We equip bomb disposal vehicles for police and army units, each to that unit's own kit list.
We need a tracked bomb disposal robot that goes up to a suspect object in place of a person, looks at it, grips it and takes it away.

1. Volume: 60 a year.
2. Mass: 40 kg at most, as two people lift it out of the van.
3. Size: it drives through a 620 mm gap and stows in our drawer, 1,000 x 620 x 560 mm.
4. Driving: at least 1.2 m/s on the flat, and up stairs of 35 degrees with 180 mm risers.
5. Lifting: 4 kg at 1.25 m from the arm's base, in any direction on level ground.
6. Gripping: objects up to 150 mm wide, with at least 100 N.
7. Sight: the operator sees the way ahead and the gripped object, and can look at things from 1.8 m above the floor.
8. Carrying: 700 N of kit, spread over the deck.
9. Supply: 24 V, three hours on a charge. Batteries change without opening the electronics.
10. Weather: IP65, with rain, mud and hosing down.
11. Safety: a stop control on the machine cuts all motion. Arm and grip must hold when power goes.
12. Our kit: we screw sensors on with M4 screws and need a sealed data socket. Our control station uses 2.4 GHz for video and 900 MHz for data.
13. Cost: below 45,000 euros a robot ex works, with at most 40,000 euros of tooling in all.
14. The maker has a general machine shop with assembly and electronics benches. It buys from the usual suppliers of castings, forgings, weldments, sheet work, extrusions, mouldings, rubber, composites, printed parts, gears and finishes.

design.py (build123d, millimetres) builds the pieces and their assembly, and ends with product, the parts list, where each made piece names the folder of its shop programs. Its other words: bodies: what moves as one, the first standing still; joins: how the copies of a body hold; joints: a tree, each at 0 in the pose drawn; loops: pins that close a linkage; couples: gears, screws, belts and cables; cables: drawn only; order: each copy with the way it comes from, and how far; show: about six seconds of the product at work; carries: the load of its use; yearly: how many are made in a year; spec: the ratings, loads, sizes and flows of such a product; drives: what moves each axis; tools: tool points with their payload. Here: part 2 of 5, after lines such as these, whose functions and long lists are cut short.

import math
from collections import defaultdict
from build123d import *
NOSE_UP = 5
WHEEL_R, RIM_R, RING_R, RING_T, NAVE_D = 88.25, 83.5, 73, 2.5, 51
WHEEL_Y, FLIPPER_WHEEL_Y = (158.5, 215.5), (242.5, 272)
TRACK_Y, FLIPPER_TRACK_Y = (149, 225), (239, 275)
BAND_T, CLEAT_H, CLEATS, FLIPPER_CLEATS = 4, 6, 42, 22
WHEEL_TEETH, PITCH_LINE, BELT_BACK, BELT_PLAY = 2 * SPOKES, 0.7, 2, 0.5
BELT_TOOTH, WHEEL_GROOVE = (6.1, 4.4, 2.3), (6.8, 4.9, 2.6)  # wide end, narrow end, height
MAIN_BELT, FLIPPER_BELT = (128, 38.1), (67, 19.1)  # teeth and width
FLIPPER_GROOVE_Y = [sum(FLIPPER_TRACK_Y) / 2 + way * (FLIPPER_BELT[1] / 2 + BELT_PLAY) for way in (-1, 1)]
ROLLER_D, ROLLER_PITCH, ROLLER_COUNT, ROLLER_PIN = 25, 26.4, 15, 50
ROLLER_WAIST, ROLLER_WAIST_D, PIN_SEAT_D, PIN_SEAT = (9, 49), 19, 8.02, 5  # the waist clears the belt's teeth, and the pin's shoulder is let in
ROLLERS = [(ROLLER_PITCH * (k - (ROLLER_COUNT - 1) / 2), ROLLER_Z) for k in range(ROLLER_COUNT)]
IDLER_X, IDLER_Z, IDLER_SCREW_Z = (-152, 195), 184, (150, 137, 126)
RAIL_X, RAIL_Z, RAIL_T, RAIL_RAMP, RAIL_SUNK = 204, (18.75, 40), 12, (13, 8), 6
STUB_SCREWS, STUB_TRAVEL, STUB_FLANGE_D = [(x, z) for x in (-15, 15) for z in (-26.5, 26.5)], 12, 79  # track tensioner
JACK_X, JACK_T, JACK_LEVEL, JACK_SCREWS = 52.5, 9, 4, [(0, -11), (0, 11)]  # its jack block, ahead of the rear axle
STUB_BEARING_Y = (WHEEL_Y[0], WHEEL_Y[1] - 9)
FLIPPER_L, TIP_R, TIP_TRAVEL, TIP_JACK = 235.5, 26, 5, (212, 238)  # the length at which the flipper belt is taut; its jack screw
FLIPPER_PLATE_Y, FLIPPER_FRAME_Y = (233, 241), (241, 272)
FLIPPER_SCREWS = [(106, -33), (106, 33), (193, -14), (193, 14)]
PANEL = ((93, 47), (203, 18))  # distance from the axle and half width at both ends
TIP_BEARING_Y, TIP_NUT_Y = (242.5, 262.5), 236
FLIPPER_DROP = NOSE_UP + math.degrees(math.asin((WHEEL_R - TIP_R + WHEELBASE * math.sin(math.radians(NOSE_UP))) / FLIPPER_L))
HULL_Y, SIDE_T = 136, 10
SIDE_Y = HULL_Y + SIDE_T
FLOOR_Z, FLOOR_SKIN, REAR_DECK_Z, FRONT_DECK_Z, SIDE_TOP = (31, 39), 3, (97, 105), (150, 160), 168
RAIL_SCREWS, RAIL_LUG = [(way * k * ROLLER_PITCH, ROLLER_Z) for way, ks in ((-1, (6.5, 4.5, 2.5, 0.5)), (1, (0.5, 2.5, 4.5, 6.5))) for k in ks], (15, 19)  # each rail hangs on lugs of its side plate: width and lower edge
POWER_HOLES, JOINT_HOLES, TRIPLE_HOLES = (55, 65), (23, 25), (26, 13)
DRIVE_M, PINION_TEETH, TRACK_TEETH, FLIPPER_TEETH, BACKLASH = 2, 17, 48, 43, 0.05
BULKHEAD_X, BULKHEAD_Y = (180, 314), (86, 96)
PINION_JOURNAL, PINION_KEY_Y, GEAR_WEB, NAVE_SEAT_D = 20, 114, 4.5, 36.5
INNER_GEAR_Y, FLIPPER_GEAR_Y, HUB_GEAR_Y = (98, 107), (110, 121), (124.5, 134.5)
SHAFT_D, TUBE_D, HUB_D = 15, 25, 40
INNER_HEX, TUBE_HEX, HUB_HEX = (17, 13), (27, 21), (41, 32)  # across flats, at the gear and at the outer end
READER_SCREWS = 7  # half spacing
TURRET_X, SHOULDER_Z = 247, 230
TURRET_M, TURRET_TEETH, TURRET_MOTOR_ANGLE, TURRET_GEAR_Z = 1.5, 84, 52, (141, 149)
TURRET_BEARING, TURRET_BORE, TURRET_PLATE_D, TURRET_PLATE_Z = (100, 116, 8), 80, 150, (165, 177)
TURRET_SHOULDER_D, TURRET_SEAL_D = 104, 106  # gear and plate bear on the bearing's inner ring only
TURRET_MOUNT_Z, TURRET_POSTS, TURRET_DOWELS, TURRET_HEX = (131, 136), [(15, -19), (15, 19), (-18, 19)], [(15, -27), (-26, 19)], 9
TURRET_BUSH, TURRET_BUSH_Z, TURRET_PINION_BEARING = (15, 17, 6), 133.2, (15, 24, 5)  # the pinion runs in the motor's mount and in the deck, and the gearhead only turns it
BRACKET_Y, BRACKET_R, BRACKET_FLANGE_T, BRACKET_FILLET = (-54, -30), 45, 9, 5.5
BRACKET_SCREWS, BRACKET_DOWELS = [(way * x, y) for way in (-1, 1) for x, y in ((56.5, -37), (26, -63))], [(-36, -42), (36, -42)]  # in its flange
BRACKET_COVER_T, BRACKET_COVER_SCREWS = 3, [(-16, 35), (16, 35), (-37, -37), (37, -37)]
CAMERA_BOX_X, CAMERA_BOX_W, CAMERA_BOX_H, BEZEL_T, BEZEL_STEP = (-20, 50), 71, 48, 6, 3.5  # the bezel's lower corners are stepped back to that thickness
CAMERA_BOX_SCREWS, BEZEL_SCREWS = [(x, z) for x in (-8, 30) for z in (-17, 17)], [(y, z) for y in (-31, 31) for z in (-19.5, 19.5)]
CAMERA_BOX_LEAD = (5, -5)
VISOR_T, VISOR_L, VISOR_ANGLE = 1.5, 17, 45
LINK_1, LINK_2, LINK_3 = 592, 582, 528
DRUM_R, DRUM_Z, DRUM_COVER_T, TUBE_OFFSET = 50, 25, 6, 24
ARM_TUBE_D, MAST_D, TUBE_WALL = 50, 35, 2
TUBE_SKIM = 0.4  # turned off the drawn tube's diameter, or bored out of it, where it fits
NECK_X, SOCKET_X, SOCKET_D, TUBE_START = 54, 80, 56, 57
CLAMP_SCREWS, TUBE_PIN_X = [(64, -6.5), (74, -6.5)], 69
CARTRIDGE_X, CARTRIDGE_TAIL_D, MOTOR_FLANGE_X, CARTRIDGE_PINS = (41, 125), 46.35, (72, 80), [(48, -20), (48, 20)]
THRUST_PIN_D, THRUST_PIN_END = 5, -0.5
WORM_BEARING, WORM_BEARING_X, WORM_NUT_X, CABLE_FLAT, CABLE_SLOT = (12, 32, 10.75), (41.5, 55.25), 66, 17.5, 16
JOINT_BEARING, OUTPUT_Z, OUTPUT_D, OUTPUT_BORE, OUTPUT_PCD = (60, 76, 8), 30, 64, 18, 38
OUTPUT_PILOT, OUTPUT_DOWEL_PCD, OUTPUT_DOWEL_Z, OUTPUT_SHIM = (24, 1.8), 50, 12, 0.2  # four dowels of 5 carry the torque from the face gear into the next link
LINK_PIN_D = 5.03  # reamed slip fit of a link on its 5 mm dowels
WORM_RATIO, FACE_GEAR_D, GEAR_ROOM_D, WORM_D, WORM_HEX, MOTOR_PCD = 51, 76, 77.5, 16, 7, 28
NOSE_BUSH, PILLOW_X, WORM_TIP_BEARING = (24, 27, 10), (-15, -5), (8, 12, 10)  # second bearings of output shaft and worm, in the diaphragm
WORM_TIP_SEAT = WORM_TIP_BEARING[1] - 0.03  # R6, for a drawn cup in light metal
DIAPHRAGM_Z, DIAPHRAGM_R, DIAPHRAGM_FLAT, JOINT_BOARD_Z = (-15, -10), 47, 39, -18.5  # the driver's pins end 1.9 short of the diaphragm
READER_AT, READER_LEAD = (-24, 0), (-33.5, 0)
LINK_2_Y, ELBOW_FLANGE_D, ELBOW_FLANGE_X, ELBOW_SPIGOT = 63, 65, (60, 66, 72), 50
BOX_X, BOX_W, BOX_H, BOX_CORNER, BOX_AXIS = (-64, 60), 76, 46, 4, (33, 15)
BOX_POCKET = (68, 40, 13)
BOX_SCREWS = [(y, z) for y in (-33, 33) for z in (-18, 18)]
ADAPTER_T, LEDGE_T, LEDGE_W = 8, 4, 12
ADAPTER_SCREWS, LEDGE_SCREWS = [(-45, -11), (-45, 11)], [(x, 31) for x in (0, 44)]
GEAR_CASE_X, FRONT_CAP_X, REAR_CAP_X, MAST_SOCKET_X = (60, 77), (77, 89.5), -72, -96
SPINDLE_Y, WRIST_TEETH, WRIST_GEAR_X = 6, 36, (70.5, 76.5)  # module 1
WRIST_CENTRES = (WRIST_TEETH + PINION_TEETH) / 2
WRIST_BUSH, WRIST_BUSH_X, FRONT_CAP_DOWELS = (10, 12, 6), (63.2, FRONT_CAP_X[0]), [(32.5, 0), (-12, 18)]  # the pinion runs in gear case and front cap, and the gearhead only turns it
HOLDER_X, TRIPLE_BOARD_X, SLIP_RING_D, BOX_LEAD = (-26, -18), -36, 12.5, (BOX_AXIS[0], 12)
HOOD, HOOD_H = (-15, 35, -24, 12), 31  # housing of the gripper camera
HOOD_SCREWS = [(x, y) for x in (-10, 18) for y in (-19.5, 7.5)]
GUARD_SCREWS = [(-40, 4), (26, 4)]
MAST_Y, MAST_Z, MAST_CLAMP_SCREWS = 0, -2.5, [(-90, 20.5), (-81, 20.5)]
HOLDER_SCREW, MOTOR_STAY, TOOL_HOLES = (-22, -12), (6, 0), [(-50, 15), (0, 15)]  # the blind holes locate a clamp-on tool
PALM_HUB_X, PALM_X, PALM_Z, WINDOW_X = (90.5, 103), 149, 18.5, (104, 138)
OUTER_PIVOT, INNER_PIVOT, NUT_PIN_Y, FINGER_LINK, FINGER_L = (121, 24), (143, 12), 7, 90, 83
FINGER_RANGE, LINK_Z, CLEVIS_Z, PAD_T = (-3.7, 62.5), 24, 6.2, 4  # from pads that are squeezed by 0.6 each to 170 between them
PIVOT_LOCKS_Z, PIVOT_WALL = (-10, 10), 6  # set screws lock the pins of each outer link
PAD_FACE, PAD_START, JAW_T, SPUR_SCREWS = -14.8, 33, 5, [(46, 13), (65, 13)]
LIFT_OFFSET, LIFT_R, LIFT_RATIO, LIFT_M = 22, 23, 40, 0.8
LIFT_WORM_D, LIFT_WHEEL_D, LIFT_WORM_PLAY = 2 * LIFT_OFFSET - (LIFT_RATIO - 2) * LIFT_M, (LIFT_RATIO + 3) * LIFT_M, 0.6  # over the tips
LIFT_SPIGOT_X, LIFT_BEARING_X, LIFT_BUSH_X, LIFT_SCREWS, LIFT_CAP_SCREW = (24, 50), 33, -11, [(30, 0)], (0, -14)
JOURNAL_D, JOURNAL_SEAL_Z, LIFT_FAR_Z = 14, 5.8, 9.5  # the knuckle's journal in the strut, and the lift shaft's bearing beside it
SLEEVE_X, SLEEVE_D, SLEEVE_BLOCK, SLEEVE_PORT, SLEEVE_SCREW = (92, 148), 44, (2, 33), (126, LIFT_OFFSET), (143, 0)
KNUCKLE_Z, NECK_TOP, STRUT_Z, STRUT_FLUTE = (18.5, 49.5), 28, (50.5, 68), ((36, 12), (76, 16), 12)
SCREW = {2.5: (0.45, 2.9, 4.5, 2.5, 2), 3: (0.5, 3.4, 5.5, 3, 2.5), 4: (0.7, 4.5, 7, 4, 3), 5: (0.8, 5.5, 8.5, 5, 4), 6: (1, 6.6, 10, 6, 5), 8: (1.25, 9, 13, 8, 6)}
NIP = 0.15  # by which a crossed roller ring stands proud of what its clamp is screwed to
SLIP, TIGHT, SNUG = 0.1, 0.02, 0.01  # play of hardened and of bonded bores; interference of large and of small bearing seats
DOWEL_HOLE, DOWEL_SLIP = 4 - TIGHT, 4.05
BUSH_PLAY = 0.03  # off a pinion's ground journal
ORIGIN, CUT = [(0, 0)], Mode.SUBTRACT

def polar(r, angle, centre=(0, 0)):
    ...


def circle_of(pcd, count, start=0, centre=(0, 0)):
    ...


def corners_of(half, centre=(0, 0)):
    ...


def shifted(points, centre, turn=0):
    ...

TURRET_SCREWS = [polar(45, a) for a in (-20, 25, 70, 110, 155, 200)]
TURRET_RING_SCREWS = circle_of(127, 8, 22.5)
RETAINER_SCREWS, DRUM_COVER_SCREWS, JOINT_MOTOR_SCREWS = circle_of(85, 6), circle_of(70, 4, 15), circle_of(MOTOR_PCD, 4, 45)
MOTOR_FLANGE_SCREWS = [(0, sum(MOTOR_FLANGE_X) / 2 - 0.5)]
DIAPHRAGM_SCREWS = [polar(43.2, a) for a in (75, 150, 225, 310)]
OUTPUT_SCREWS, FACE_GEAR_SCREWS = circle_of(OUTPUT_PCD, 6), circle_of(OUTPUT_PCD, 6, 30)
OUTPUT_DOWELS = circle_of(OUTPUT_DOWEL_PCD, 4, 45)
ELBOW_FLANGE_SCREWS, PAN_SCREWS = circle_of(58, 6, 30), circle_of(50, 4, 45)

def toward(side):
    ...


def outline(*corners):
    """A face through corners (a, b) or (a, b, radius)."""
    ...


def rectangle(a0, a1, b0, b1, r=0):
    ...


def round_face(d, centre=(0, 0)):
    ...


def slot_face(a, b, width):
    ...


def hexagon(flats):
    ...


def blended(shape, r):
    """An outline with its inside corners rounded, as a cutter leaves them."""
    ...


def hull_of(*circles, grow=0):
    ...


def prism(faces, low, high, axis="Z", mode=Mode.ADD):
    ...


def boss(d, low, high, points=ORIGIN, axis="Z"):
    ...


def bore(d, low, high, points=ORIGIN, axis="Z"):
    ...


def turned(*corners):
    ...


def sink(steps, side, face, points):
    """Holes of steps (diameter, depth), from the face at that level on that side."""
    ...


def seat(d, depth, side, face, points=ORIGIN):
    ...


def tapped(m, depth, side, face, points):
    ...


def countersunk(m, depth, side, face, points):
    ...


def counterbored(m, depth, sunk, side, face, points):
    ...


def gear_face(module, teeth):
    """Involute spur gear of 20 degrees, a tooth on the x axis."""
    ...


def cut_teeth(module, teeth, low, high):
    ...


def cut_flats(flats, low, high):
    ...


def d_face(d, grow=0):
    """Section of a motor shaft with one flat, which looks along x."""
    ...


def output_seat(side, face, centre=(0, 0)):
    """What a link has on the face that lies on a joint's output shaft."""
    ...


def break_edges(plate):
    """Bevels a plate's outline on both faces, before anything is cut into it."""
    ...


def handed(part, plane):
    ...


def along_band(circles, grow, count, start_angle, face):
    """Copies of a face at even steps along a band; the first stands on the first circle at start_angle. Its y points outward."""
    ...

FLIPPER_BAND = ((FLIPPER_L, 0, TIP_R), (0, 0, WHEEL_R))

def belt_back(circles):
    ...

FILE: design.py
def make_flipper_track():
    half = (FLIPPER_TRACK_Y[1] - FLIPPER_TRACK_Y[0]) / 2
    with BuildPart() as track:
        with BuildSketch(mode=Mode.PRIVATE) as tread:
            add(hull_of(*FLIPPER_BAND, grow=BAND_T) - hull_of(*FLIPPER_BAND))
            add(along_band(FLIPPER_BAND, BAND_T, FLIPPER_CLEATS, FLIPPER_DROP - NOSE_UP - 90, outline((-6, -2), (6, -2), (2, CLEAT_H), (-2, CLEAT_H))))
        prism(tread.sketch, -half, half)
        prism(belt_back(FLIPPER_BAND), -FLIPPER_BELT[1] / 2, FLIPPER_BELT[1] / 2, mode=CUT)
    return track.part


def make_roller():
    (near, far), head = ROLLER_WAIST, ROLLER_PIN - PIN_SEAT - 0.3
    with BuildPart() as roller:
        turned((8.1, 0.3), (ROLLER_D, 0.3, 1), (ROLLER_D, near), (ROLLER_WAIST_D, near), (ROLLER_WAIST_D, far), (ROLLER_D, far), (ROLLER_D, 56, 1), (14, 56), (14, head), (8.1, head))
    return roller.part


def pin_seats(points):
    bore(6, 0, RAIL_T, points)
    seat(PIN_SEAT_D, PIN_SEAT, "+Z", RAIL_T, points)


def make_right_roller_rail():
    (low, top), (run, rise) = RAIL_Z, RAIL_RAMP
    with BuildPart() as rail:
        prism(outline((-RAIL_X, low + rise, 4), (run - RAIL_X, low, 10), (RAIL_X - run, low, 10), (RAIL_X, low + rise, 4), (RAIL_X, top, 5), (-RAIL_X, top, 5)), 0, RAIL_T)
        break_edges(rail)
        prism([slot_face((a + 9, top - 5.5), (b - 9, top - 5.5), 7) for (a, _), (b, _) in zip(RAIL_SCREWS, RAIL_SCREWS[1:])], 0, RAIL_T - 2, mode=CUT)
        pin_seats(ROLLERS)
        counterbored(5, RAIL_T, RAIL_SUNK, "+Z", RAIL_T, RAIL_SCREWS)
    return rail.part


def make_left_roller_rail():
    return handed(make_right_roller_rail(), Plane.XY)


def make_idler_bracket():
    with BuildPart() as bracket:
        prism(hull_of((0, IDLER_SCREW_Z[-1], 7), (0, IDLER_Z, 5.7)), 0, RAIL_T)
        pin_seats([(0, IDLER_Z)])
        counterbored(4, RAIL_T, 4.5, "+Z", RAIL_T, [(0, z) for z in IDLER_SCREW_Z])
    return bracket.part


def make_stub_axle():
    clip = STUB_BEARING_Y[1] + 7
    with BuildPart() as axle:
        turned((20, SIDE_Y), (STUB_FLANGE_D, SIDE_Y, 0.5), (STUB_FLANGE_D, SIDE_Y + 6, 0.5), (28.5, SIDE_Y + 6), (28.5, WHEEL_Y[0]), (25, WHEEL_Y[0]), (25, clip), (23.9, clip),
               (23.9, clip + 1.3), (25, clip + 1.3), (25, clip + 3.5, 0.5), (20, clip + 3.5, 0.5))
        prism([slot_face((x - STUB_TRAVEL / 2, z), (x + STUB_TRAVEL / 2, z), SCREW[5][1]) for x, z in STUB_SCREWS], SIDE_Y, SIDE_Y + 6, mode=CUT)
    return axle.part


def make_jack_block():  # its screw pushes the stub axle back until the belt carries 250 N
    with BuildPart() as block:
        prism(rectangle(-6, 6, -17, 17, 3), 0, JACK_T)
        countersunk(4, JACK_T, "+Z", JACK_T, JACK_SCREWS)
        bore(4, -6, 6, [(0, JACK_LEVEL)], "X")
    return block.part


# ======== Flippers
def make_flipper_plate():
    with BuildPart() as plate:
        prism(hull_of((0, 0, 30), (106, -33, 9), (FLIPPER_L, 0, 14), (106, 33, 9)), *FLIPPER_PLATE_Y)
        window = outline((114, -25, 6), (184, -6), (TIP_JACK[0], -6, 3.2), (TIP_JACK[0], 6, 3.2), (184, 6), (114, 25, 6))
        prism([outline((30, -16, 6), (96, -27, 6), (96, 27, 6), (30, 16, 6)), window], *FLIPPER_PLATE_Y, mode=CUT)
        prism([hexagon(TUBE_HEX[1] + 0.05), rectangle(TIP_JACK[0] + 7, FLIPPER_L + 20, -4.1, 4.1, 2.2)], *FLIPPER_PLATE_Y, mode=CUT)
        prism(slot_face((FLIPPER_L - 9, 0), (FLIPPER_L + 20, 0), 13.2), FLIPPER_PLATE_Y[0], TIP_NUT_Y, mode=CUT)  # keeps the nut from turning
        bore(SCREW[4][1], *FLIPPER_PLATE_Y, FLIPPER_SCREWS)
        bore(3, TIP_JACK[0], FLIPPER_L, [(0, TIP_JACK[1])], "X")  # the jack screw pushes the tip roller's axle out
    return plate.part


def panel_face(grow=0):
    (near, wide), (far, narrow) = PANEL
    return outline((near - grow, -wide - grow, 2), (far + grow, -narrow - grow, 2), (far + grow, narrow + grow, 2), (near - grow, wide + grow, 2))


def make_flipper_frame():
    low, top = FLIPPER_FRAME_Y
    taper = math.degrees(math.asin((WHEEL_R - TIP_R) / FLIPPER_L))
    with BuildPart() as frame:
        with BuildSketch(mode=Mode.PRIVATE) as shape:
            add(hull_of(*FLIPPER_BAND, grow=-0.5) & rectangle(52, FLIPPER_L - 17, -WHEEL_R, WHEEL_R))
            add([round_face(2 * WHEEL_R + 4), round_face(2 * TIP_R + 1, (FLIPPER_L - TIP_TRAVEL, 0))], mode=CUT)
        prism(shape.sketch, low, top)
        prism(hull_of(*FLIPPER_BAND, grow=1) - hull_of(*FLIPPER_BAND, grow=-BELT_TOOTH[2] - BELT_PLAY), *FLIPPER_GROOVE_Y, mode=CUT)
        cells = [Rot(0, 0, -way * taper) * rectangle(s, s + 20, *sorted((way * (WHEEL_R - 4.6), way * (WHEEL_R - 16))), 1.5) for way in (-1, 1) for s in range(62, 180, 23)]
        prism(cells, low + 2, top, mode=CUT)
        prism(panel_face(0.2), top - 1, top, mode=CUT)
        prism(panel_face(-4), low + 2, top, mode=CUT)
        boss(10, low, top - 1, FLIPPER_SCREWS)
        bore(3.3, low, low + 14, FLIPPER_SCREWS)
    return frame.part


def make_flipper_panel():
    with BuildPart() as panel:
        prism(panel_face(), 0, 1.5)
    return panel.part


def make_tip_roller():
    """Its rib is shorter than the spacer between the inner rings, so the axle screw doesn't load the balls."""
    low, top, floor, groove, d = TIP_BEARING_Y[0], 274, TIP_BEARING_Y[1] - 0.3, 2 * (TIP_R - BELT_TOOTH[2]) - 0.1, 16 - SNUG
    near, far = FLIPPER_GROOVE_Y
    with BuildPart() as roller:
        turned((d, low, 0.3), (2 * TIP_R, low, 0.5), (2 * TIP_R, near), (groove, near), (groove, far), (2 * TIP_R, far),
               (2 * TIP_R, top, 1), (d, top, 0.3), (d, floor), (13, floor), (13, low + 5), (d, low + 5))
    return roller.part


# ======== Final drives
def make_inner_shaft():
    end = FLIPPER_WHEEL_Y[1] - 4.5
    with BuildPart() as shaft:
        turned((0, BULKHEAD_Y[1] - 7), (SHAFT_D, BULKHEAD_Y[1] - 7, 0.5), (SHAFT_D, BULKHEAD_Y[1]), (19, BULKHEAD_Y[1]), (19, INNER_GEAR_Y[1] - 0.2, 0.5),
               (SHAFT_D - 0.04, INNER_GEAR_Y[1] - 0.2), (SHAFT_D - 0.04, end, 0.5), (0, end))
        cut_flats(INNER_HEX[0], INNER_GEAR_Y[0], INNER_GEAR_Y[1])
        cut_flats(INNER_HEX[1], FLIPPER_WHEEL_Y[0], end)
        tapped(6, 15, "+Z", end, ORIGIN)
    return shaft.part


def make_flipper_tube():
    start, end = INNER_GEAR_Y[1] + 1.1, FLIPPER_PLATE_Y[1] - 0.1
    with BuildPart() as tube:
        turned((17, start, 0.3), (30.5, start, 0.3), (30.5, FLIPPER_GEAR_Y[1] - 0.2, 0.5), (TUBE_D - 0.04, FLIPPER_GEAR_Y[1] - 0.2), (TUBE_D - 0.04, end, 0.5), (17, end, 0.3))
        cut_flats(TUBE_HEX[0], *FLIPPER_GEAR_Y)
        cut_flats(TUBE_HEX[1], FLIPPER_PLATE_Y[0], end)
    return tube.part


def make_drive_hub():
    start, end = FLIPPER_GEAR_Y[1] + 1.6, WHEEL_Y[1]
    with BuildPart() as hub:
        turned((28, start, 0.3), (46.5, start, 0.3), (46.5, HUB_GEAR_Y[1] - 0.2, 0.5), (HUB_D - TIGHT, HUB_GEAR_Y[1] - 0.2), (HUB_D - TIGHT, SIDE_Y + 4),
               (NAVE_SEAT_D, SIDE_Y + 8), (NAVE_SEAT_D, end, 0.5), (28, end, 0.3))
        cut_flats(HUB_HEX[0], *HUB_GEAR_Y)
        cut_flats(HUB_HEX[1], WHEEL_Y[0] + 7, end)
    return hub.part


def drive_gear(teeth, stations, flats, holes, hole_pcd, hole_d):
    with BuildPart() as gear:
        prism(gear_face(DRIVE_M, teeth), *stations)
        prism(hexagon(flats + SLIP), *stations, mode=CUT)
        prism(round_face(hole_pcd + hole_d + 1.5) - round_face(hole_pcd - hole_d - 1.5), stations[0] + GEAR_WEB, stations[1], mode=CUT)
        bore(hole_d, *stations, circle_of(hole_pcd, holes, 30))
    return gear.part


def make_inner_gear():
    return drive_gear(TRACK_TEETH, INNER_GEAR_Y, INNER_HEX[0], 6, 55, 24)


def make_flipper_gear():
    return drive_gear(FLIPPER_TEETH, FLIPPER_GEAR_Y, TUBE_HEX[0], 9, 53, 15)


def make_hub_gear():
    return drive_gear(TRACK_TEETH, HUB_GEAR_Y, HUB_HEX[0], 12, 67, 13)


def make_track_pinion():
    """It is keyed to the motor's shaft, and its far end runs in the side plate."""
    low, top, end, tip, journal = INNER_GEAR_Y[0] - 0.5, HUB_GEAR_Y[1], HULL_Y + 6.5, DRIVE_M * (PINION_TEETH + 2), PINION_JOURNAL - TIGHT
    with BuildPart() as pinion:
        turned((12, low, 0.5), (tip, low), (tip, INNER_GEAR_Y[1] + 1), (27, INNER_GEAR_Y[1] + 1), (27, HUB_GEAR_Y[0] - 1), (tip, HUB_GEAR_Y[0] - 1), (tip, top),
               (journal, top), (journal, end, 0.8), (12, end, 0.5))
        cut_teeth(DRIVE_M, PINION_TEETH, low, top)
        keyed_bore(12, 4, low, end)
        bore(5, 0, 14, [(0, PINION_KEY_Y)], "X")
    return pinion.part


def make_flipper_pinion():
    with BuildPart() as pinion:
        prism(gear_face(DRIVE_M, PINION_TEETH), *FLIPPER_GEAR_Y)
        prism(hexagon(INNER_HEX[1] + SLIP), *FLIPPER_GEAR_Y, mode=CUT)
    return pinion.part


def make_cross_shaft():
    end = FLIPPER_GEAR_Y[1] - 0.3
    with BuildPart() as shaft:
        turned((0, -end), (SHAFT_D - 0.04, -end, 0.5), (SHAFT_D - 0.04, end, 0.5), (0, end))
        for side in ("+Z", "-Z"):
            way = toward(side).Z
            cut_flats(INNER_HEX[1], *sorted((way * FLIPPER_GEAR_Y[0], way * end)))
            tapped(5, 12, side, way * end, ORIGIN)
        prism(slot_face((0, -13.5), (0, 13.5), 5 - TIGHT), SHAFT_D / 2 - 3, SHAFT_D, "X", CUT)  # keyway to DIN 6885
    return shaft.part


def make_wheel_spacer():
    with BuildPart() as spacer:
        turned((TUBE_D + 0.2, WHEEL_Y[1] + 0.1, 0.5), (46, WHEEL_Y[1] + 0.1, 0.5), (46, WHEEL_Y[1] + 5), (34, WHEEL_Y[1] + 5), (34, FLIPPER_PLATE_Y[0], 0.5), (TUBE_D + 0.2, FLIPPER_PLATE_Y[0], 0.5))
    return spacer.part


# ======== Turret and shoulder
def make_turret_gear():
    low, top, neck = *TURRET_GEAR_Z, FRONT_DECK_Z[1] - TURRET_BEARING[2]
    tip, rim, nave, web = TURRET_M * (TURRET_TEETH + 2), 114, 98, top - 3  # dished, and the threads lie above the hardened rim
    with BuildPart() as gear:
        turned((TURRET_BORE, top + 0.5, 1), (nave, top + 0.5, 1), (nave, web), (rim, web, 1), (rim, low), (tip, low), (tip, top), (TURRET_SHOULDER_D, top), (TURRET_SHOULDER_D, neck), (TURRET_BEARING[0], neck),
               (TURRET_BEARING[0], FRONT_DECK_Z[1] - NIP, 0.5), (TURRET_BORE, FRONT_DECK_Z[1] - NIP, 0.5))
        cut_teeth(TURRET_M, TURRET_TEETH, low, top)
        bore(5, low, FRONT_DECK_Z[1], TURRET_SCREWS)
    return gear.part


TURRET_PINION_Z = (TURRET_BUSH_Z + TURRET_BUSH[2] + 0.3, TURRET_GEAR_Z[1] + 0.3)


def make_turret_pinion():
    (low, top), tip, deck, (seat_d, _, width) = TURRET_PINION_Z, TURRET_M * (PINION_TEETH + 2), FRONT_DECK_Z[0], TURRET_PINION_BEARING
    journal, start, end = TURRET_BUSH[0] - BUSH_PLAY, TURRET_BUSH_Z + 0.3, deck + width
    with BuildPart() as pinion:
        turned((0, start), (journal, start, 0.5), (journal, low), (tip, low), (tip, top), (seat_d + 2.5, top), (seat_d + 2.5, deck), (seat_d, deck), (seat_d, end, 0.5), (0, end))
        cut_teeth(TURRET_M, PINION_TEETH, low, top)
        prism(hexagon(TURRET_HEX + SLIP), start, end, mode=CUT)
    return pinion.part


def make_turret_motor_mount():
    low, top = TURRET_MOUNT_Z
    with BuildPart() as mount:
        prism(hull_of((0, 0, 19), (*TURRET_DOWELS[0], 5), (*TURRET_POSTS[1], 5), (*TURRET_DOWELS[1], 5)), low, top)
        boss(9, top, FRONT_DECK_Z[0], TURRET_POSTS[1:2])
        prism([hull_of((*post, 4.5), (*dowel, 3.5)) for post, dowel in zip(TURRET_POSTS[::2], TURRET_DOWELS)], top, FRONT_DECK_Z[0])
        boss(TURRET_BUSH[1] + 4, top, TURRET_BUSH_Z + TURRET_BUSH[2])
        bore(SCREW[4][1], low, FRONT_DECK_Z[0], TURRET_POSTS)
        bore(3 - SNUG, FRONT_DECK_Z[0] - 5.5, FRONT_DECK_Z[0], TURRET_DOWELS)
        seat(22, TURRET_BUSH_Z - low, "-Z", low)
        bore(TURRET_BUSH[1], low, FRONT_DECK_Z[0])
        bore(SCREW[3][1], low, top, circle_of(MOTOR_PCD, 4))
    return mount.part


def retainer(outside, shaft, ring, screws):
    """Bears on a crossed roller bearing's outer ring only, and so clamps it; its bore is the seal's running face."""
    with BuildPart() as part:
        turned((ring, 0), (ring + 5.8, 0), (ring + 5.8, NIP), (outside, NIP), (outside, 4, 0.5), (shaft + 0.4, 4, 0.4), (shaft + 0.4, 0.5), (ring, 0.5))
        countersunk(3, 4, "+Z", 4, screws)
    return part.part


def make_turret_retainer():
    return retainer(137, TURRET_SEAL_D, 110, TURRET_RING_SCREWS)


def make_turret_plate():
    low, top, deck, groove = *TURRET_PLATE_Z, FRONT_DECK_Z[1], TURRET_SEAL_D - 2.1
    with BuildPart() as plate:
        turned((0, top - 4), (70, top - 4), (70, deck - 3), (TURRET_BORE - 0.05, deck - 3, 0.5), (TURRET_BORE - 0.05, deck), (TURRET_SHOULDER_D, deck), (TURRET_SHOULDER_D, deck + 0.4),
               (TURRET_SEAL_D, deck + 0.4), (TURRET_SEAL_D, deck + 1.2), (groove, deck + 1.2), (groove, deck + 3.2), (TURRET_SEAL_D, deck + 3.2), (TURRET_SEAL_D, low),
               (TURRET_PLATE_D, low, 0.5), (TURRET_PLATE_D, top, 0.5), (0, top))
        counterbored(5, top - deck, 9, "+Z", top, TURRET_SCREWS)
        bore(6, low, top, BRACKET_SCREWS)
        bore(5 - TIGHT, low, top, BRACKET_DOWELS)
        prism(slot_face((-7, -35.5), (7, -35.5), 7), deck - 3, top, mode=CUT)
    return plate.part


BRACKET_FLANGE_Z = (TURRET_PLATE_Z[1] - SHOULDER_Z, TURRET_PLATE_Z[1] - SHOULDER_Z + BRACKET_FLANGE_T)


def bracket_face(low):
    return outline((-BRACKET_R, low), (BRACKET_R, low), (BRACKET_R, BRACKET_R, BRACKET_R), (-BRACKET_R, BRACKET_R, BRACKET_R))


def make_shoulder_bracket():
    """Its flange follows the turret plate's rim; four screws from above and two dowels hold it."""
    (near, far), (foot, flange), rim = BRACKET_Y, BRACKET_FLANGE_Z, TURRET_PLATE_D / 2 - 0.5
    root = BRACKET_R + BRACKET_FILLET
    with BuildPart() as bracket:
        prism(round_face(2 * rim) & outline((-64, far), (-64, -rim), (64, -rim), (64, far)), foot, flange)
        prism(blended(bracket_face(foot) + rectangle(-root - 0.2, root + 0.2, foot, flange), BRACKET_FILLET), near, far, "Y")
        prism(blended(round_face(2 * BRACKET_R) + outline((-22, 36), (14, 36), (14, 50, 2), (-6, 50, 8)), 4.2), far - 10, far, "Y")
        prism(round_face(58) + rectangle(-11, 11, flange + 4, 0, 4.5), near, far - 6, "Y", CUT)
        prism(rectangle(-12, 12, near + 4, far - 2, 4.5), foot, foot + 20, mode=CUT)
        bore(OUTPUT_BORE, near, far, axis="Y")
        countersunk(5, 6, "-Y", far - 6, OUTPUT_SCREWS)
        output_seat("+Y", far)
        tapped(3, 6, "-Y", near, BRACKET_COVER_SCREWS)
        bore(SCREW[6][1], foot, flange, BRACKET_SCREWS)
        seat(LINK_PIN_D, 8.5, "-Z", foot, BRACKET_DOWELS)
    return bracket.part


def make_bracket_cover():
    level = lambda points: shifted(points, (0, -3), -NOSE_UP)
    with BuildPart() as cover:
        prism(bracket_face(BRACKET_FLANGE_Z[1] + 0.5), 0, BRACKET_COVER_T)
        countersunk(3, BRACKET_COVER_T, "+Z", BRACKET_COVER_T, BRACKET_COVER_SCREWS)
        countersunk(4, BRACKET_COVER_T, "-Z", 0, level(CAMERA_BOX_SCREWS))
        bore(10, 0, BRACKET_COVER_T, level([CAMERA_BOX_LEAD]))
    return cover.part


def camera_box_face():
    return rectangle(-CAMERA_BOX_W / 2, CAMERA_BOX_W / 2, -CAMERA_BOX_H / 2, CAMERA_BOX_H / 2, 1.5)


def make_camera_box():
    with BuildPart() as box:
        prism(camera_box_face(), *CAMERA_BOX_X, "X")
        prism(rectangle(-32.5, 32.5, -21, 21, 13), CAMERA_BOX_X[0] + 3, CAMERA_BOX_X[1], "X", CUT)
        tapped(3, 9, "+X", CAMERA_BOX_X[1], BEZEL_SCREWS)
        bore(4, 20, CAMERA_BOX_W / 2, CAMERA_BOX_SCREWS, "Y")
        bore(10, 20, CAMERA_BOX_W / 2, [CAMERA_BOX_LEAD], "Y")
    return box.part


BEZEL_CAMERA, BEZEL_LAMP = (-11, -3), (15, -3)


def make_camera_bezel():
    with BuildPart() as bezel:
        prism(camera_box_face(), 0, BEZEL_T)
        prism([rectangle(*sorted((side * 25, side * 50)), -40, -7, 5.5) for side in (-1, 1)], BEZEL_STEP, BEZEL_T, mode=CUT)
        bore(SCREW[3][1], 0, BEZEL_T, BEZEL_SCREWS)
        bore(16, 0, BEZEL_T, [BEZEL_CAMERA])
        bore(12, 0, BEZEL_T, [BEZEL_LAMP])
    return bezel.part


VISOR_FOOT = (13, 26)  # its lower edge and the start of its bend


def make_visor():
    low, bend = VISOR_FOOT
    centre = (bend, 2 * VISOR_T)
    arcs = [[polar(r, VISOR_ANGLE * f - 90, centre) for f in (0, 0.5, 1)] for r in (2 * VISOR_T, VISOR_T)]
    tips = [polar(VISOR_L, VISOR_ANGLE, arc[2]) for arc in arcs]
    with BuildPart() as visor:
        with BuildSketch(Plane.YZ):
            with BuildLine():
                Polyline(arcs[0][0], (low, 0), (low, VISOR_T), arcs[1][0])
                Polyline(arcs[0][2], *tips, arcs[1][2])
                for arc in arcs:
                    ThreePointArc(*arc)
            make_face()
        extrude(amount=CAMERA_BOX_W / 2, both=True)
        bore(SCREW[3][1], 0, VISOR_T, [p for p in BEZEL_SCREWS if p[1] > 0])
    return visor.part

# ======== The joint of the shoulder and both elbows
def drum_face(corner):
    return hull_of((0, 0, DRUM_R), (NECK_X - corner, 0.35 * corner - 14, corner), (NECK_X - corner, DRUM_R - corner, corner))


def clamp_face(socket_d, lug_w, lug_reach, radius):
    """End view of a tube socket with its lug, which points along the first axis."""
    with BuildSketch() as end:
        Circle(socket_d / 2)
        add(outline((0, -lug_w / 2), (lug_reach, -lug_w / 2, 2), (lug_reach, lug_w / 2, 2), (0, lug_w / 2)))
        fillet([v for v in end.vertices() if abs(abs(v.Y) - lug_w / 2) < 1e-3 and v.X < socket_d / 2], radius)
    return end.sketch


def diaphragm_face(play=0):
    with BuildSketch() as shape:
        Circle(DIAPHRAGM_R - play)
        add(rectangle(DIAPHRAGM_FLAT - play, 60, -60, 60), mode=CUT)
        fillet([v for v in shape.vertices() if v.X > 0], 8)
    return shape.sketch


def make_joint_housing():
    tube = [(TUBE_OFFSET, 0)]
    with BuildPart() as housing:
        prism(drum_face(0.2), -DRUM_Z, DRUM_Z)
        prism(Pos(TUBE_OFFSET, 0) * Rot(0, 0, 180) * clamp_face(SOCKET_D, 22, 37, 3.5), NECK_X, SOCKET_X, "X")
        prism(diaphragm_face(), -DRUM_Z, DIAPHRAGM_Z[1], mode=CUT)
        bore(GEAR_ROOM_D, -DRUM_Z, 15)
        bore(JOINT_BEARING[1] - 6, 15, DRUM_Z)
        seat(JOINT_BEARING[1], JOINT_BEARING[2], "+Z", DRUM_Z)
        tapped(3, 7, "+Z", DRUM_Z, RETAINER_SCREWS)
        tapped(3, 6.5, "-Z", DIAPHRAGM_Z[1], DIAPHRAGM_SCREWS)
        seat(ARM_TUBE_D - TUBE_SKIM + 0.05, SOCKET_X - TUBE_START, "+X", SOCKET_X, tube)
        bore(ARM_TUBE_D - 2 * TUBE_WALL, CARTRIDGE_X[0], SOCKET_X, tube, "X")
        bore(WORM_D + 3, 14, CARTRIDGE_X[0], tube, "X")
        prism(rectangle(28, CARTRIDGE_X[0] + 1, -12, 11, 5.2), -DRUM_Z, CABLE_SLOT / 2, mode=CUT)
        prism(slot_face((63, 0), (SOCKET_X + 5, 0), 3.2), -16, 0, "Y", CUT)
        counterbored(5, 20, 13, "-Z", -20, CLAMP_SCREWS)
        bore(5, 0, 11, CLAMP_SCREWS)
        bore(THRUST_PIN_D - TIGHT, THRUST_PIN_END - 1, DRUM_R, CARTRIDGE_PINS, "Y")
        bore(3.5, -DRUM_R, 0, CARTRIDGE_PINS, "Y")  # for a drift
        countersunk(4, 6, "+Y", TUBE_OFFSET + SOCKET_D / 2, [(TUBE_PIN_X, 0)])
    return housing.part


def make_joint_cover():
    with BuildPart() as cover:
        prism(drum_face(4), 0, DRUM_COVER_T)
        fillet(cover.faces().sort_by(Axis.Z)[0].edges(), 3)
        bore(2 * DIAPHRAGM_R - 6, 2, DRUM_COVER_T)
        boss(9, 2, DRUM_COVER_T, DRUM_COVER_SCREWS)
        countersunk(3, DRUM_COVER_T, "-Z", 0, DRUM_COVER_SCREWS)
    return cover.part


def make_joint_retainer():
    return retainer(95, OUTPUT_D, JOINT_BEARING[1] - 6, RETAINER_SCREWS)


def make_output_shaft():
    low, neck, groove, nose, shoulder = DRUM_Z - JOINT_BEARING[2], JOINT_BEARING[0], OUTPUT_D - 2.1, DIAPHRAGM_Z[0] + 0.5, DRUM_Z + OUTPUT_SHIM
    pilot, end = OUTPUT_PILOT[0], OUTPUT_Z + OUTPUT_PILOT[1]
    with BuildPart() as shaft:
        turned((OUTPUT_BORE, nose, 1), (NOSE_BUSH[0] - 0.03, nose, 0.8), (NOSE_BUSH[0] - 0.03, low), (neck, low, 0.5), (neck, shoulder), (OUTPUT_D, shoulder), (OUTPUT_D, DRUM_Z + 1.2), (groove, DRUM_Z + 1.2),
               (groove, DRUM_Z + 3.2), (OUTPUT_D, DRUM_Z + 3.2), (OUTPUT_D, OUTPUT_Z, 0.5), (pilot, OUTPUT_Z), (pilot, end, 0.4), (OUTPUT_BORE, end, 1))
        bore(5, low, OUTPUT_Z, OUTPUT_SCREWS + FACE_GEAR_SCREWS)
        bore(5 - TIGHT, low, OUTPUT_Z, OUTPUT_DOWELS)
    return shaft.part


def make_motor_cartridge():
    """The rib between both cups takes the worm's thrust, and two dowels in the cross grooves lead it into the housing. The tail is the tube's spigot."""
    (low, top), outside, cup = CARTRIDGE_X, ARM_TUBE_D - 2 * TUBE_WALL - 0.05, WORM_BEARING[1] - TIGHT
    rib = WORM_BEARING_X[0] + WORM_BEARING[2], WORM_BEARING_X[1]
    with BuildPart() as cartridge:
        turned((cup, low, 0.4), (outside, low, 0.5), (outside, TUBE_START + 0.5), (CARTRIDGE_TAIL_D, TUBE_START + 1), (CARTRIDGE_TAIL_D, top, 1), (41, top, 0.5), (41, MOTOR_FLANGE_X[1] + 2),
               (37, MOTOR_FLANGE_X[1]), (37, MOTOR_FLANGE_X[0]), (cup, MOTOR_FLANGE_X[0], 0.4), (cup, rib[1]), (26, rib[1]), (26, rib[0]), (cup, rib[0]))
        prism(rectangle(-30, -CABLE_FLAT, -CABLE_SLOT / 2, CABLE_SLOT / 2), low, top, mode=CUT)
        prism([slot_face((z, x), (2 * z, x), THRUST_PIN_D + 0.05) for x, z in CARTRIDGE_PINS], -30, 30, "X", CUT)
        bore(4, 10, 24, [(0, TUBE_PIN_X)], "X")
        for side in ("+Y", "-Y"):
            sink([(10, 0), (SCREW[4][1], 2.75), (SCREW[4][1], 6)], side, toward(side).Y * CARTRIDGE_TAIL_D / 2, MOTOR_FLANGE_SCREWS)  # the heads lie under the tube
    return cartridge.part


def make_motor_flange():
    low, top = MOTOR_FLANGE_X
    with BuildPart() as flange:
        turned((14, low, 0.5), (36.95, low, 0.5), (36.95, top, 0.5), (22, top, 0.3), (22, top - 2.2), (14, top - 2.2))
        countersunk(3, top - low, "-Z", low, JOINT_MOTOR_SCREWS)
        bore(4, -20, 20, MOTOR_FLANGE_SCREWS, "Y")
    return flange.part


def make_diaphragm():
    """Piloted in the housing, it carries the output shaft's nose and the worm's tip, and cools the driver."""
    (low, top), bush_top = DIAPHRAGM_Z, DIAPHRAGM_Z[0] + NOSE_BUSH[2]
    with BuildPart() as plate:
        prism(diaphragm_face(0.2), low, top)
        prism(blended(round_face(GEAR_ROOM_D - 0.07) - (round_face(FACE_GEAR_D - 2.5) - rectangle(*PILLOW_X, TUBE_OFFSET, 50)), 2.2), top, top + 1.5)
        prism(blended(round_face(NOSE_BUSH[1] + 4) + rectangle(*PILLOW_X, 0, TUBE_OFFSET), 2.2), top, bush_top)
        prism(rectangle(*PILLOW_X, TUBE_OFFSET - 8, TUBE_OFFSET + 8), top, 7.5)
        boss(7, -DRUM_Z, low, DRUM_COVER_SCREWS)
        boss(6, JOINT_BOARD_Z, low, corners_of(JOINT_HOLES))
        bore(NOSE_BUSH[1], low, bush_top)
        bore(WORM_TIP_SEAT, *PILLOW_X, [(TUBE_OFFSET, 0)], "X")
        tapped(3, 8.5, "-Z", -DRUM_Z, DRUM_COVER_SCREWS)
        tapped(3, 5.2, "-Z", JOINT_BOARD_Z, corners_of(JOINT_HOLES))
        bore(2.5, low, top, [(READER_AT[0], way * READER_SCREWS) for way in (-1, 1)])
        countersunk(3, top - low, "-Z", low, DIAPHRAGM_SCREWS)
        bore(7, low, top + 1.5, [READER_LEAD])
        prism(rectangle(27.5, 50, -20, 5.5, 2.2), low, top + 1.5, mode=CUT)
    return plate.part


def arm_tube(d, low, high, outsides, insides, pins=()):
    """outsides and insides: the stretches that are turned and bored to fit."""
    with BuildPart() as tube:
        prism(round_face(d) - round_face(d - 2 * TUBE_WALL), low, high)
        for span in outsides:
            prism(round_face(d + 1) - round_face(d - TUBE_SKIM), *span, mode=CUT)
        for span in insides:
            bore(d - 2 * TUBE_WALL + TUBE_SKIM, *span)
        for z in pins:
            bore(SCREW[4][1], 0, d, [(0, z)], "X")
    return tube.part


def make_first_tube():
    outsides, insides = ([(TUBE_START, x + 1), (LINK_1 - x - 1, LINK_1 - TUBE_START)] for x in (SOCKET_X, CARTRIDGE_X[1]))
    return arm_tube(ARM_TUBE_D, TUBE_START, LINK_1 - TUBE_START, outsides, insides, [TUBE_PIN_X, LINK_1 - TUBE_PIN_X])


def make_second_tube():
    end = LINK_2 - ELBOW_FLANGE_X[2]
    return arm_tube(ARM_TUBE_D, TUBE_START, end, [(TUBE_START, SOCKET_X + 1)], [(TUBE_START, CARTRIDGE_X[1] + 1), (end - ELBOW_SPIGOT - 1, end)], [TUBE_PIN_X])


def make_third_tube():
    start, end = LIFT_SPIGOT_X[0], LINK_3 - BOX_AXIS[0] + REAR_CAP_X
    with BuildPart() as tube:
        add(arm_tube(MAST_D, start, end, [(end - REAR_CAP_X + MAST_SOCKET_X - 1, end)], [(start, LIFT_SPIGOT_X[1] + 1)]))
        bore(14, 0, MAST_D, [(0, SLEEVE_PORT[0])], "Y")
        for side in ("+X", "-X"):
            countersunk(3, 2 * TUBE_WALL, side, toward(side).X * MAST_D / 2, [p[::-1] for p in LIFT_SCREWS])
    return tube.part


def make_elbow_hub():
    tube, (back, face, _) = [(0, LINK_2_Y)], ELBOW_FLANGE_X
    with BuildPart() as hub:
        prism(outline((-27, -27, 27), (back, -27), (back, 27), (-27, 27, 27)), OUTPUT_Z, 64)
        prism(blended(round_face(OUTPUT_D - 2) + rectangle(0, back, -27, 27), 10.5), OUTPUT_Z, OUTPUT_Z + 8)
        prism(rectangle(30, back, -27, 27), 64, LINK_2_Y + 22)
        boss(ELBOW_FLANGE_D, back, face, tube, "X")
        seat(50, 28, "+Z", 64)
        bore(OUTPUT_BORE, OUTPUT_Z, 36)
        countersunk(5, 6, "+Z", 36, OUTPUT_SCREWS)
        output_seat("-Z", OUTPUT_Z)
        seat(38, face - 33, "+X", face, tube)
        bore(14, 15, 33, [(0, 52)], "X")
        tapped(4, 9, "+X", face, [(y, z + LINK_2_Y) for y, z in ELBOW_FLANGE_SCREWS])
    return hub.part


def make_tube_flange():
    _, low, top = ELBOW_FLANGE_X
    spigot = ARM_TUBE_D - 2 * TUBE_WALL + TUBE_SKIM - SLIP
    with BuildPart() as flange:
        turned((32, low - 3, 0.5), (37.95, low - 3, 0.5), (37.95, low), (ELBOW_FLANGE_D, low, 0.5), (ELBOW_FLANGE_D, top, 0.5), (spigot, top), (spigot, top + ELBOW_SPIGOT, 1),
               (41, top + ELBOW_SPIGOT, 0.5), (41, top), (32, top))
        bore(SCREW[4][1], low, top, ELBOW_FLANGE_SCREWS)
    return flange.part


# ======== Gripper box and wrist
def box_face(grow=0):
    return rectangle(-BOX_W / 2 - grow, BOX_W / 2 + grow, -BOX_H / 2 - grow, BOX_H / 2 + grow, BOX_CORNER + grow)


def box_pocket(play=0):
    w, h, r = BOX_POCKET
    return rectangle(-w / 2 + play, w / 2 - play, -h / 2 + play, h / 2 - play, r - play)


ROLL_MOTOR_Y = SPINDLE_Y - WRIST_CENTRES
HOOD_LEAD = (-5, -6)


def make_box_adapter():
    (x, z), half = BOX_AXIS, BOX_H / 2
    with BuildPart() as adapter:
        prism(hull_of((-45, -11, 8), (-6, -half, LEDGE_T), (x + 23, -half, LEDGE_T), (x, z, OUTPUT_D / 2 - 1), (-45, 11, 8)), BOX_W / 2, BOX_W / 2 + ADAPTER_T, "Y")
        prism(rectangle(-6, x + 23, -half - LEDGE_T, -half), BOX_W / 2 - LEDGE_W, BOX_W / 2, "Y")
        bore(14, BOX_W / 2, BOX_W / 2 + ADAPTER_T, [BOX_LEAD], "Y")
        countersunk(5, ADAPTER_T, "-Y", BOX_W / 2, shifted(OUTPUT_SCREWS, BOX_AXIS))
        output_seat("+Y", BOX_W / 2 + ADAPTER_T, BOX_AXIS)
        countersunk(4, ADAPTER_T, "+Y", BOX_W / 2 + ADAPTER_T, ADAPTER_SCREWS)
        bore(SCREW[4][1], -half - LEDGE_T, -half, LEDGE_SCREWS)
    return adapter.part


def make_gripper_box():
    with BuildPart() as box:
        prism(box_face() - box_pocket(), *BOX_X, "X")
        tapped(3, 9.5, "+X", BOX_X[1], BOX_SCREWS)
        tapped(3, 9.5, "-X", BOX_X[0], BOX_SCREWS)
        bore(14, 18, BOX_W / 2, [BOX_LEAD], "Y")
        bore(4, -BOX_H / 2, -10, LEDGE_SCREWS)
        bore(4, 20, BOX_W / 2, ADAPTER_SCREWS, "Y")
        bore(3, 10, BOX_H / 2, HOOD_SCREWS)
        bore(3, -BOX_H / 2, -10, GUARD_SCREWS)
        bore(10, 10, BOX_H / 2, [HOOD_LEAD])
        bore(3.2, -BOX_H / 2, -10, [HOLDER_SCREW])
        bore(3, -BOX_W / 2, -20, [MOTOR_STAY], "Y")
        bore(2, -BOX_W / 2, 3 - BOX_W / 2, TOOL_HOLES, "Y")
    return box.part


def make_gear_case():
    spindle, motor, floor = (SPINDLE_Y, 0), (ROLL_MOTOR_Y, 0), WRIST_GEAR_X[0] - 1.5
    with BuildPart() as case:
        prism(box_face(), *GEAR_CASE_X, "X")
        prism(round_face(41, spindle) + round_face(29, motor), floor, GEAR_CASE_X[1], "X", CUT)
        bore(33, *GEAR_CASE_X, [spindle], "X")
        seat(37 - TIGHT, 7, "+X", floor, [spindle])
        bore(WRIST_BUSH[1], *GEAR_CASE_X, [motor], "X")
        bore(3 - SNUG, GEAR_CASE_X[1] - 5.5, GEAR_CASE_X[1], FRONT_CAP_DOWELS, "X")
        countersunk(3, 9, "+X", floor, circle_of(20, 2, 90, motor))
        bore(SCREW[3][1], *GEAR_CASE_X, BOX_SCREWS, "X")
    return case.part


def make_front_cap():
    with BuildPart() as cap:
        prism(blended(box_face(1.5) + [round_face(16, p) for p in BOX_SCREWS], 6.5), *FRONT_CAP_X, "X")
        fillet(cap.faces().sort_by(Axis.X)[-1].edges(), 2)
        seat(32, 5, "+X", FRONT_CAP_X[1], [(SPINDLE_Y, 0)])
        seat(37 - TIGHT, 8, "-X", FRONT_CAP_X[0], [(SPINDLE_Y, 0)])
        seat(WRIST_BUSH[1], WRIST_BUSH[2] + 0.5, "-X", FRONT_CAP_X[0], [(ROLL_MOTOR_Y, 0)])
        bore(3 + SNUG, FRONT_CAP_X[0], FRONT_CAP_X[0] + 5.5, FRONT_CAP_DOWELS, "X")
        counterbored(3, FRONT_CAP_X[1] - FRONT_CAP_X[0], 7.5, "+X", FRONT_CAP_X[1], BOX_SCREWS)
    return cap.part


def make_rear_cap():
    mast = [(MAST_Y, MAST_Z)]
    with BuildPart() as cap:
        prism(box_face(), REAR_CAP_X, BOX_X[0], "X")
        prism(Pos(MAST_Y, MAST_Z) * Rot(0, 0, 90) * clamp_face(MAST_D + 5, 16, 27.5, 3.5), MAST_SOCKET_X, REAR_CAP_X, "X")
        seat(MAST_D - TUBE_SKIM + 0.05, REAR_CAP_X - MAST_SOCKET_X, "-X", MAST_SOCKET_X, mast)
        bore(26, REAR_CAP_X, BOX_X[0], mast, "X")
        prism(slot_face((MAST_SOCKET_X - 5, MAST_Y), (REAR_CAP_X - 5, MAST_Y), 3.2), MAST_Z, 31, mode=CUT)
        bore(SCREW[3][1], MAST_Y - 8, MAST_Y, MAST_CLAMP_SCREWS, "Y")
        bore(3, MAST_Y, MAST_Y + 8, MAST_CLAMP_SCREWS, "Y")
        bore(SCREW[3][1], REAR_CAP_X, BOX_X[0], BOX_SCREWS, "X")
    return cap.part


HOOD_CAMERA = ((HOOD[2] + HOOD[3]) / 2, 13)


def make_camera_hood():
    x0, x1, y0, y1 = HOOD
    with BuildPart() as hood:
        prism(rectangle(*HOOD, 3), 0, HOOD_H)
        fillet(hood.faces().sort_by(Axis.Z)[-1].edges(), 2)
        prism(rectangle(x0 + 3, x1 - 7, y0 + 9, y1 - 9, 4.5), 0, HOOD_H - 3, mode=CUT)
        bore(16, x1 - 14, x1, [HOOD_CAMERA], "X")
        counterbored(3, HOOD_H, 4, "+Z", HOOD_H, HOOD_SCREWS)
    return hood.part


def make_cable_guard():
    """A skid under the gripper box that keeps obstacles off the second elbow."""
    y = GUARD_SCREWS[0][1]
    with BuildPart() as guard:
        prism(outline((-48, 0), (-28, -42, 4), (34, -10, 8), (40, 0)), y - 6, y + 6, "Y")
        prism(outline((-33, -5, 3), (-24, -33, 3), (20, -10, 2), (20, -5, 2)), y - 6, y - 2, "Y", CUT)
        sink([(6.5, 0), (6.5, 45), (SCREW[3][1], 45), (SCREW[3][1], 50)], "-Z", -50, GUARD_SCREWS)
    return guard.part


def make_board_holder():
    with BuildPart() as holder:
        prism(box_pocket(0.2), *HOLDER_X, "X")
        prism([rectangle(14, 40, -8, 8, 3), rectangle(-40, -16, -8, 8, 3), rectangle(-18, 18, 11, 25, 3)], *HOLDER_X, "X", CUT)
        boss(6.5, TRIPLE_BOARD_X, HOLDER_X[0], corners_of(TRIPLE_HOLES), "X")
        bore(2.3, TRIPLE_BOARD_X, HOLDER_X[0], corners_of(TRIPLE_HOLES), "X")
        bore(SLIP_RING_D + 2 * SLIP, *HOLDER_X, [(SPINDLE_Y, 0)], "X")
        bore(2.3, -BOX_H / 2, -10, [HOLDER_SCREW])
    return holder.part


SPINDLE_X, PALM_SCREW_X, SCREW_COLLAR_X = (52, 100), 96, (92, 95)


def make_wrist_spindle():
    (back, front), (low, top) = SPINDLE_X, WRIST_GEAR_X
    with BuildPart() as spindle:
        turned((16, back, 0.3), (25, back, 0.5), (25, low - 1.5), (28.5, low - 1.5), (28.5, low), (WRIST_TEETH + 2, low), (WRIST_TEETH + 2, top), (28.5, top), (28.5, top + 1.5),
               (25, top + 1.5), (25, front, 0.5), (17, front), (17, SCREW_COLLAR_X[0] - 2), (12, SCREW_COLLAR_X[0] - 2, 0.3), (12, back + 9), (16, back + 9))
        cut_teeth(1, WRIST_TEETH, low, top)
        bore(3, 0, 13, [(0, back + 4)], "X")
        bore(4, -13, 13, [(0, PALM_SCREW_X)], "Y")
    return spindle.part


WRIST_PINION_X = (WRIST_BUSH_X[0] + WRIST_BUSH[2] + 0.2, WRIST_BUSH_X[1] - 0.2)


def make_wrist_pinion():
    (low, top), journal, tip = WRIST_PINION_X, WRIST_BUSH[0] - BUSH_PLAY, PINION_TEETH + 2
    start, end = low - WRIST_BUSH[2], top + WRIST_BUSH[2]
    with BuildPart() as pinion:
        turned((0, start), (journal, start, 0.4), (journal, low), (tip, low), (tip, top), (journal, top), (journal, end, 0.4), (0, end))
        cut_teeth(1, PINION_TEETH, low, top)
        prism(d_face(6, SLIP), start, end, mode=CUT)
    return pinion.part


def make_small_pinion():
    with BuildPart() as pinion:
        prism(gear_face(1, PINION_TEETH), 0, 6)
        prism(d_face(6, SLIP), 0, 6, mode=CUT)
    return pinion.part


# ======== Gripper
def both_sides(point):
    return [point, (point[0], -point[1])]


def make_palm():
    (px, py), (back, front) = OUTER_PIVOT, PALM_HUB_X
    with BuildPart() as palm:
        boss(2 * PALM_Z - 0.1, back, front, axis="X")
        prism(outline((front, -20), (px - 6, -py - 6, 6), (px + 5, -py - 6, 6), (PALM_X, -15, 5), (PALM_X, 15, 5), (px + 5, py + 6, 6), (px - 6, py + 6, 6), (front, 20)), -PALM_Z, PALM_Z)
        prism(rectangle(*WINDOW_X, -11, 11, 3.2), -PALM_Z, PALM_Z, mode=CUT)
        prism(rectangle(WINDOW_X[1] - 2.5, PALM_X + 10, -CLEVIS_Z, CLEVIS_Z, 3.2), -30, 30, "Y", CUT)
        seat(25.03, SPINDLE_X[1] - back, "-X", back)
        bore(12, back, WINDOW_X[0] + 1, axis="X")
        bore(DOWEL_HOLE, -PALM_Z, PALM_Z, both_sides(OUTER_PIVOT) + both_sides(INNER_PIVOT))
        for way in (-1, 1):
            bore(3, *sorted((way * py, way * (py + PIVOT_WALL))), [(px, z) for z in PIVOT_LOCKS_Z], "Y")
        for side in ("+Z", "-Z"):
            countersunk(4, 8, side, toward(side).Z * PALM_Z, [(PALM_SCREW_X, 0)])
    return palm.part


def make_lead_screw():
    back, front = SCREW_COLLAR_X[0] + 0.1, SCREW_COLLAR_X[1]
    with BuildPart() as screw:
        turned((0, 64), (7.95, 64, 0.5), (7.95, back), (15, back), (15, front), (7.95, front), (7.95, 104.2), (6.2, 104.2), (6.2, 106.7), (8, 106.7), (8, 136, 0.6), (0, 136))
        prism(rectangle(-1.6, 1.6, -5, 5), 64, 70, mode=CUT)
    return screw.part


def make_grip_nut():
    with BuildPart() as nut:
        prism(rectangle(-5, 5, -10.95, 10.95, 3.2), -PALM_Z, PALM_Z)
        bore(8, -5, 5, axis="X")
        bore(DOWEL_HOLE, -PALM_Z, PALM_Z, both_sides((0, NUT_PIN_Y)))
    return nut.part


CRANK_ANGLE = -90 - sum(FINGER_RANGE) / 2


def make_outer_link():
    crank, cheek = Rot(0, 0, CRANK_ANGLE), PALM_Z + 0.3
    with BuildPart() as link:
        prism(blended(rectangle(-7, FINGER_LINK + 7, -7, 9, 7) + crank * rectangle(0, 21.5, -5.5, 5.5, 1), 3.2), -LINK_Z, LINK_Z)
        prism(rectangle(-30, FINGER_LINK + 30, -30, 6), -cheek, cheek, mode=CUT)
        prism([rectangle(-30, 10, -cheek, cheek, 3.2), rectangle(FINGER_LINK - 10, FINGER_LINK + 30, -cheek, cheek, 3.2)], 6, 9, "Y", CUT)
        prism(crank * slot_face((16, 0), (26, 0), 4.1), -LINK_Z, LINK_Z, mode=CUT)
        bore(DOWEL_SLIP, -LINK_Z, LINK_Z, [(0, 0), (FINGER_LINK, 0)])
        bore(6, -LINK_Z, LINK_Z, [(x, 0) for x in (20, 37, 53, 70)])
        bore(9, 5, 9, [(x, z) for x in (22, 45, 68) for z in (-9, 9)], "Y")
    return link.part


def make_inner_link():
    with BuildPart() as link:
        prism(slot_face((0, 0), (FINGER_LINK, 0), 10), -6, 6)
        bore(DOWEL_SLIP, -6, 6, [(0, 0), (FINGER_LINK, 0)])
    return link.part


FINGER_PIN = (INNER_PIVOT[0] - OUTER_PIVOT[0], INNER_PIVOT[1] - OUTER_PIVOT[1])


def make_finger():
    (x, y), back = FINGER_PIN, PAD_FACE + JAW_T
    root = outline((-6, -3, 5), (x - 3, y - 5, 4), (x + 4, y - 5, 3), (x + 8, PAD_FACE, 4), (PAD_START + 8, PAD_FACE), (PAD_START + 8, back), (PAD_START + 2, back, 7), (x - 6, 6, 8), (-6, 6, 5))
    with BuildPart() as finger:
        prism(root, -PALM_Z, PALM_Z)
        prism(rectangle(PAD_START, FINGER_L, PAD_FACE, back), -22, 22)
        prism(outline((10, back), (FINGER_L - 6, back), (x - 6, 6), (10, 6)), -4, 4)
        prism(rectangle(-20, PAD_START - 2, -CLEVIS_Z, CLEVIS_Z, 3.2), y - 6, y + 6.5, "Y", CUT)
        bore(DOWEL_HOLE, -22, 22, [(0, 0), FINGER_PIN])
        bore(3, 0, PIVOT_WALL, [(0, z) for z in PIVOT_LOCKS_Z], "Y")
        bore(3, PAD_FACE, back, [(x, -z) for x, z in SPUR_SCREWS], "Y")
    return finger.part


def make_finger_spur():
    """Lifts flaps and hooks straps."""
    with BuildPart() as spur:
        prism(outline((39, 8, 2), (71, 8, 2), (71, 18, 2), (64, 22, 2), (61, 31, 1), (26, 27, 2), (26, 20, 1), (39, 20, 1)), 0, 2)
        bore(SCREW[3][1], 0, 2, SPUR_SCREWS)
    return spur.part


def make_finger_pad():
    with BuildPart() as pad:
        prism(rectangle(PAD_START, FINGER_L, -22, 22, 2), 0, PAD_T)
    return pad.part


# ======== Head
def make_lift_housing():
    half, (shoulder, end), tube, spigot = MAST_D / 2, LIFT_SPIGOT_X, [(LIFT_OFFSET, 0)], MAST_D - 2 * TUBE_WALL + TUBE_SKIM - SLIP
    with BuildPart() as housing:
        prism(outline((4.5, -half), (LIFT_OFFSET + half, -half, half), (LIFT_OFFSET + half, half, half), (4.5, half)), -14, shoulder, "X")
        prism(blended(hull_of((0, 0, LIFT_R), (shoulder - 2, 4.5, 2)) + rectangle(-14, shoulder, 4.5, LIFT_OFFSET), 3.2), -half, half)
        boss(spigot, shoulder, end, tube, "X")
        seat(36, half + LIFT_FAR_Z, "-Z", -half)
        bore(21 - SNUG, LIFT_FAR_Z, LIFT_FAR_Z + 5)
        bore(16, LIFT_FAR_Z + 5, half)
        bore(16 - SNUG, LIFT_BEARING_X, end, tube, "X")
        bore(LIFT_WORM_D + LIFT_WORM_PLAY, LIFT_BUSH_X + 4, end, tube, "X")
        bore(12, LIFT_BUSH_X, end, tube, "X")
        bore(3, LIFT_OFFSET - half, LIFT_OFFSET + half, LIFT_SCREWS, "Y")
        bore(3, -LIFT_R, -17, [LIFT_CAP_SCREW], "Y")
        bore(3, LIFT_OFFSET, LIFT_OFFSET + half, [(end - 4, 0)], "Y")
    return housing.part


def make_lift_cap():
    half = MAST_D / 2
    with BuildPart() as cap:
        turned((0, -half - 4), (2 * LIFT_R, -half - 4, 2), (2 * LIFT_R, -half), (35.95, -half), (35.95, -10.5, 0.5), (21 - SNUG, -10.5, 0.3), (21 - SNUG, -15.5), (16, -15.5), (16, -half), (0, -half))
    return cap.part


def make_lift_shaft():
    with BuildPart() as shaft:
        turned((0, -15.5), (12, -15.5, 0.5), (12, 28, 0.5), (0, 28))
        prism(slot_face((0, -5), (0, 5), 4 - TIGHT), 3.5, 7, "X", CUT)  # keyway to DIN 6885
        prism(rectangle(5, 7, -6, 6), 19.5, 28, mode=CUT)
    return shaft.part


NECK_Z = sum(KNUCKLE_Z) / 2
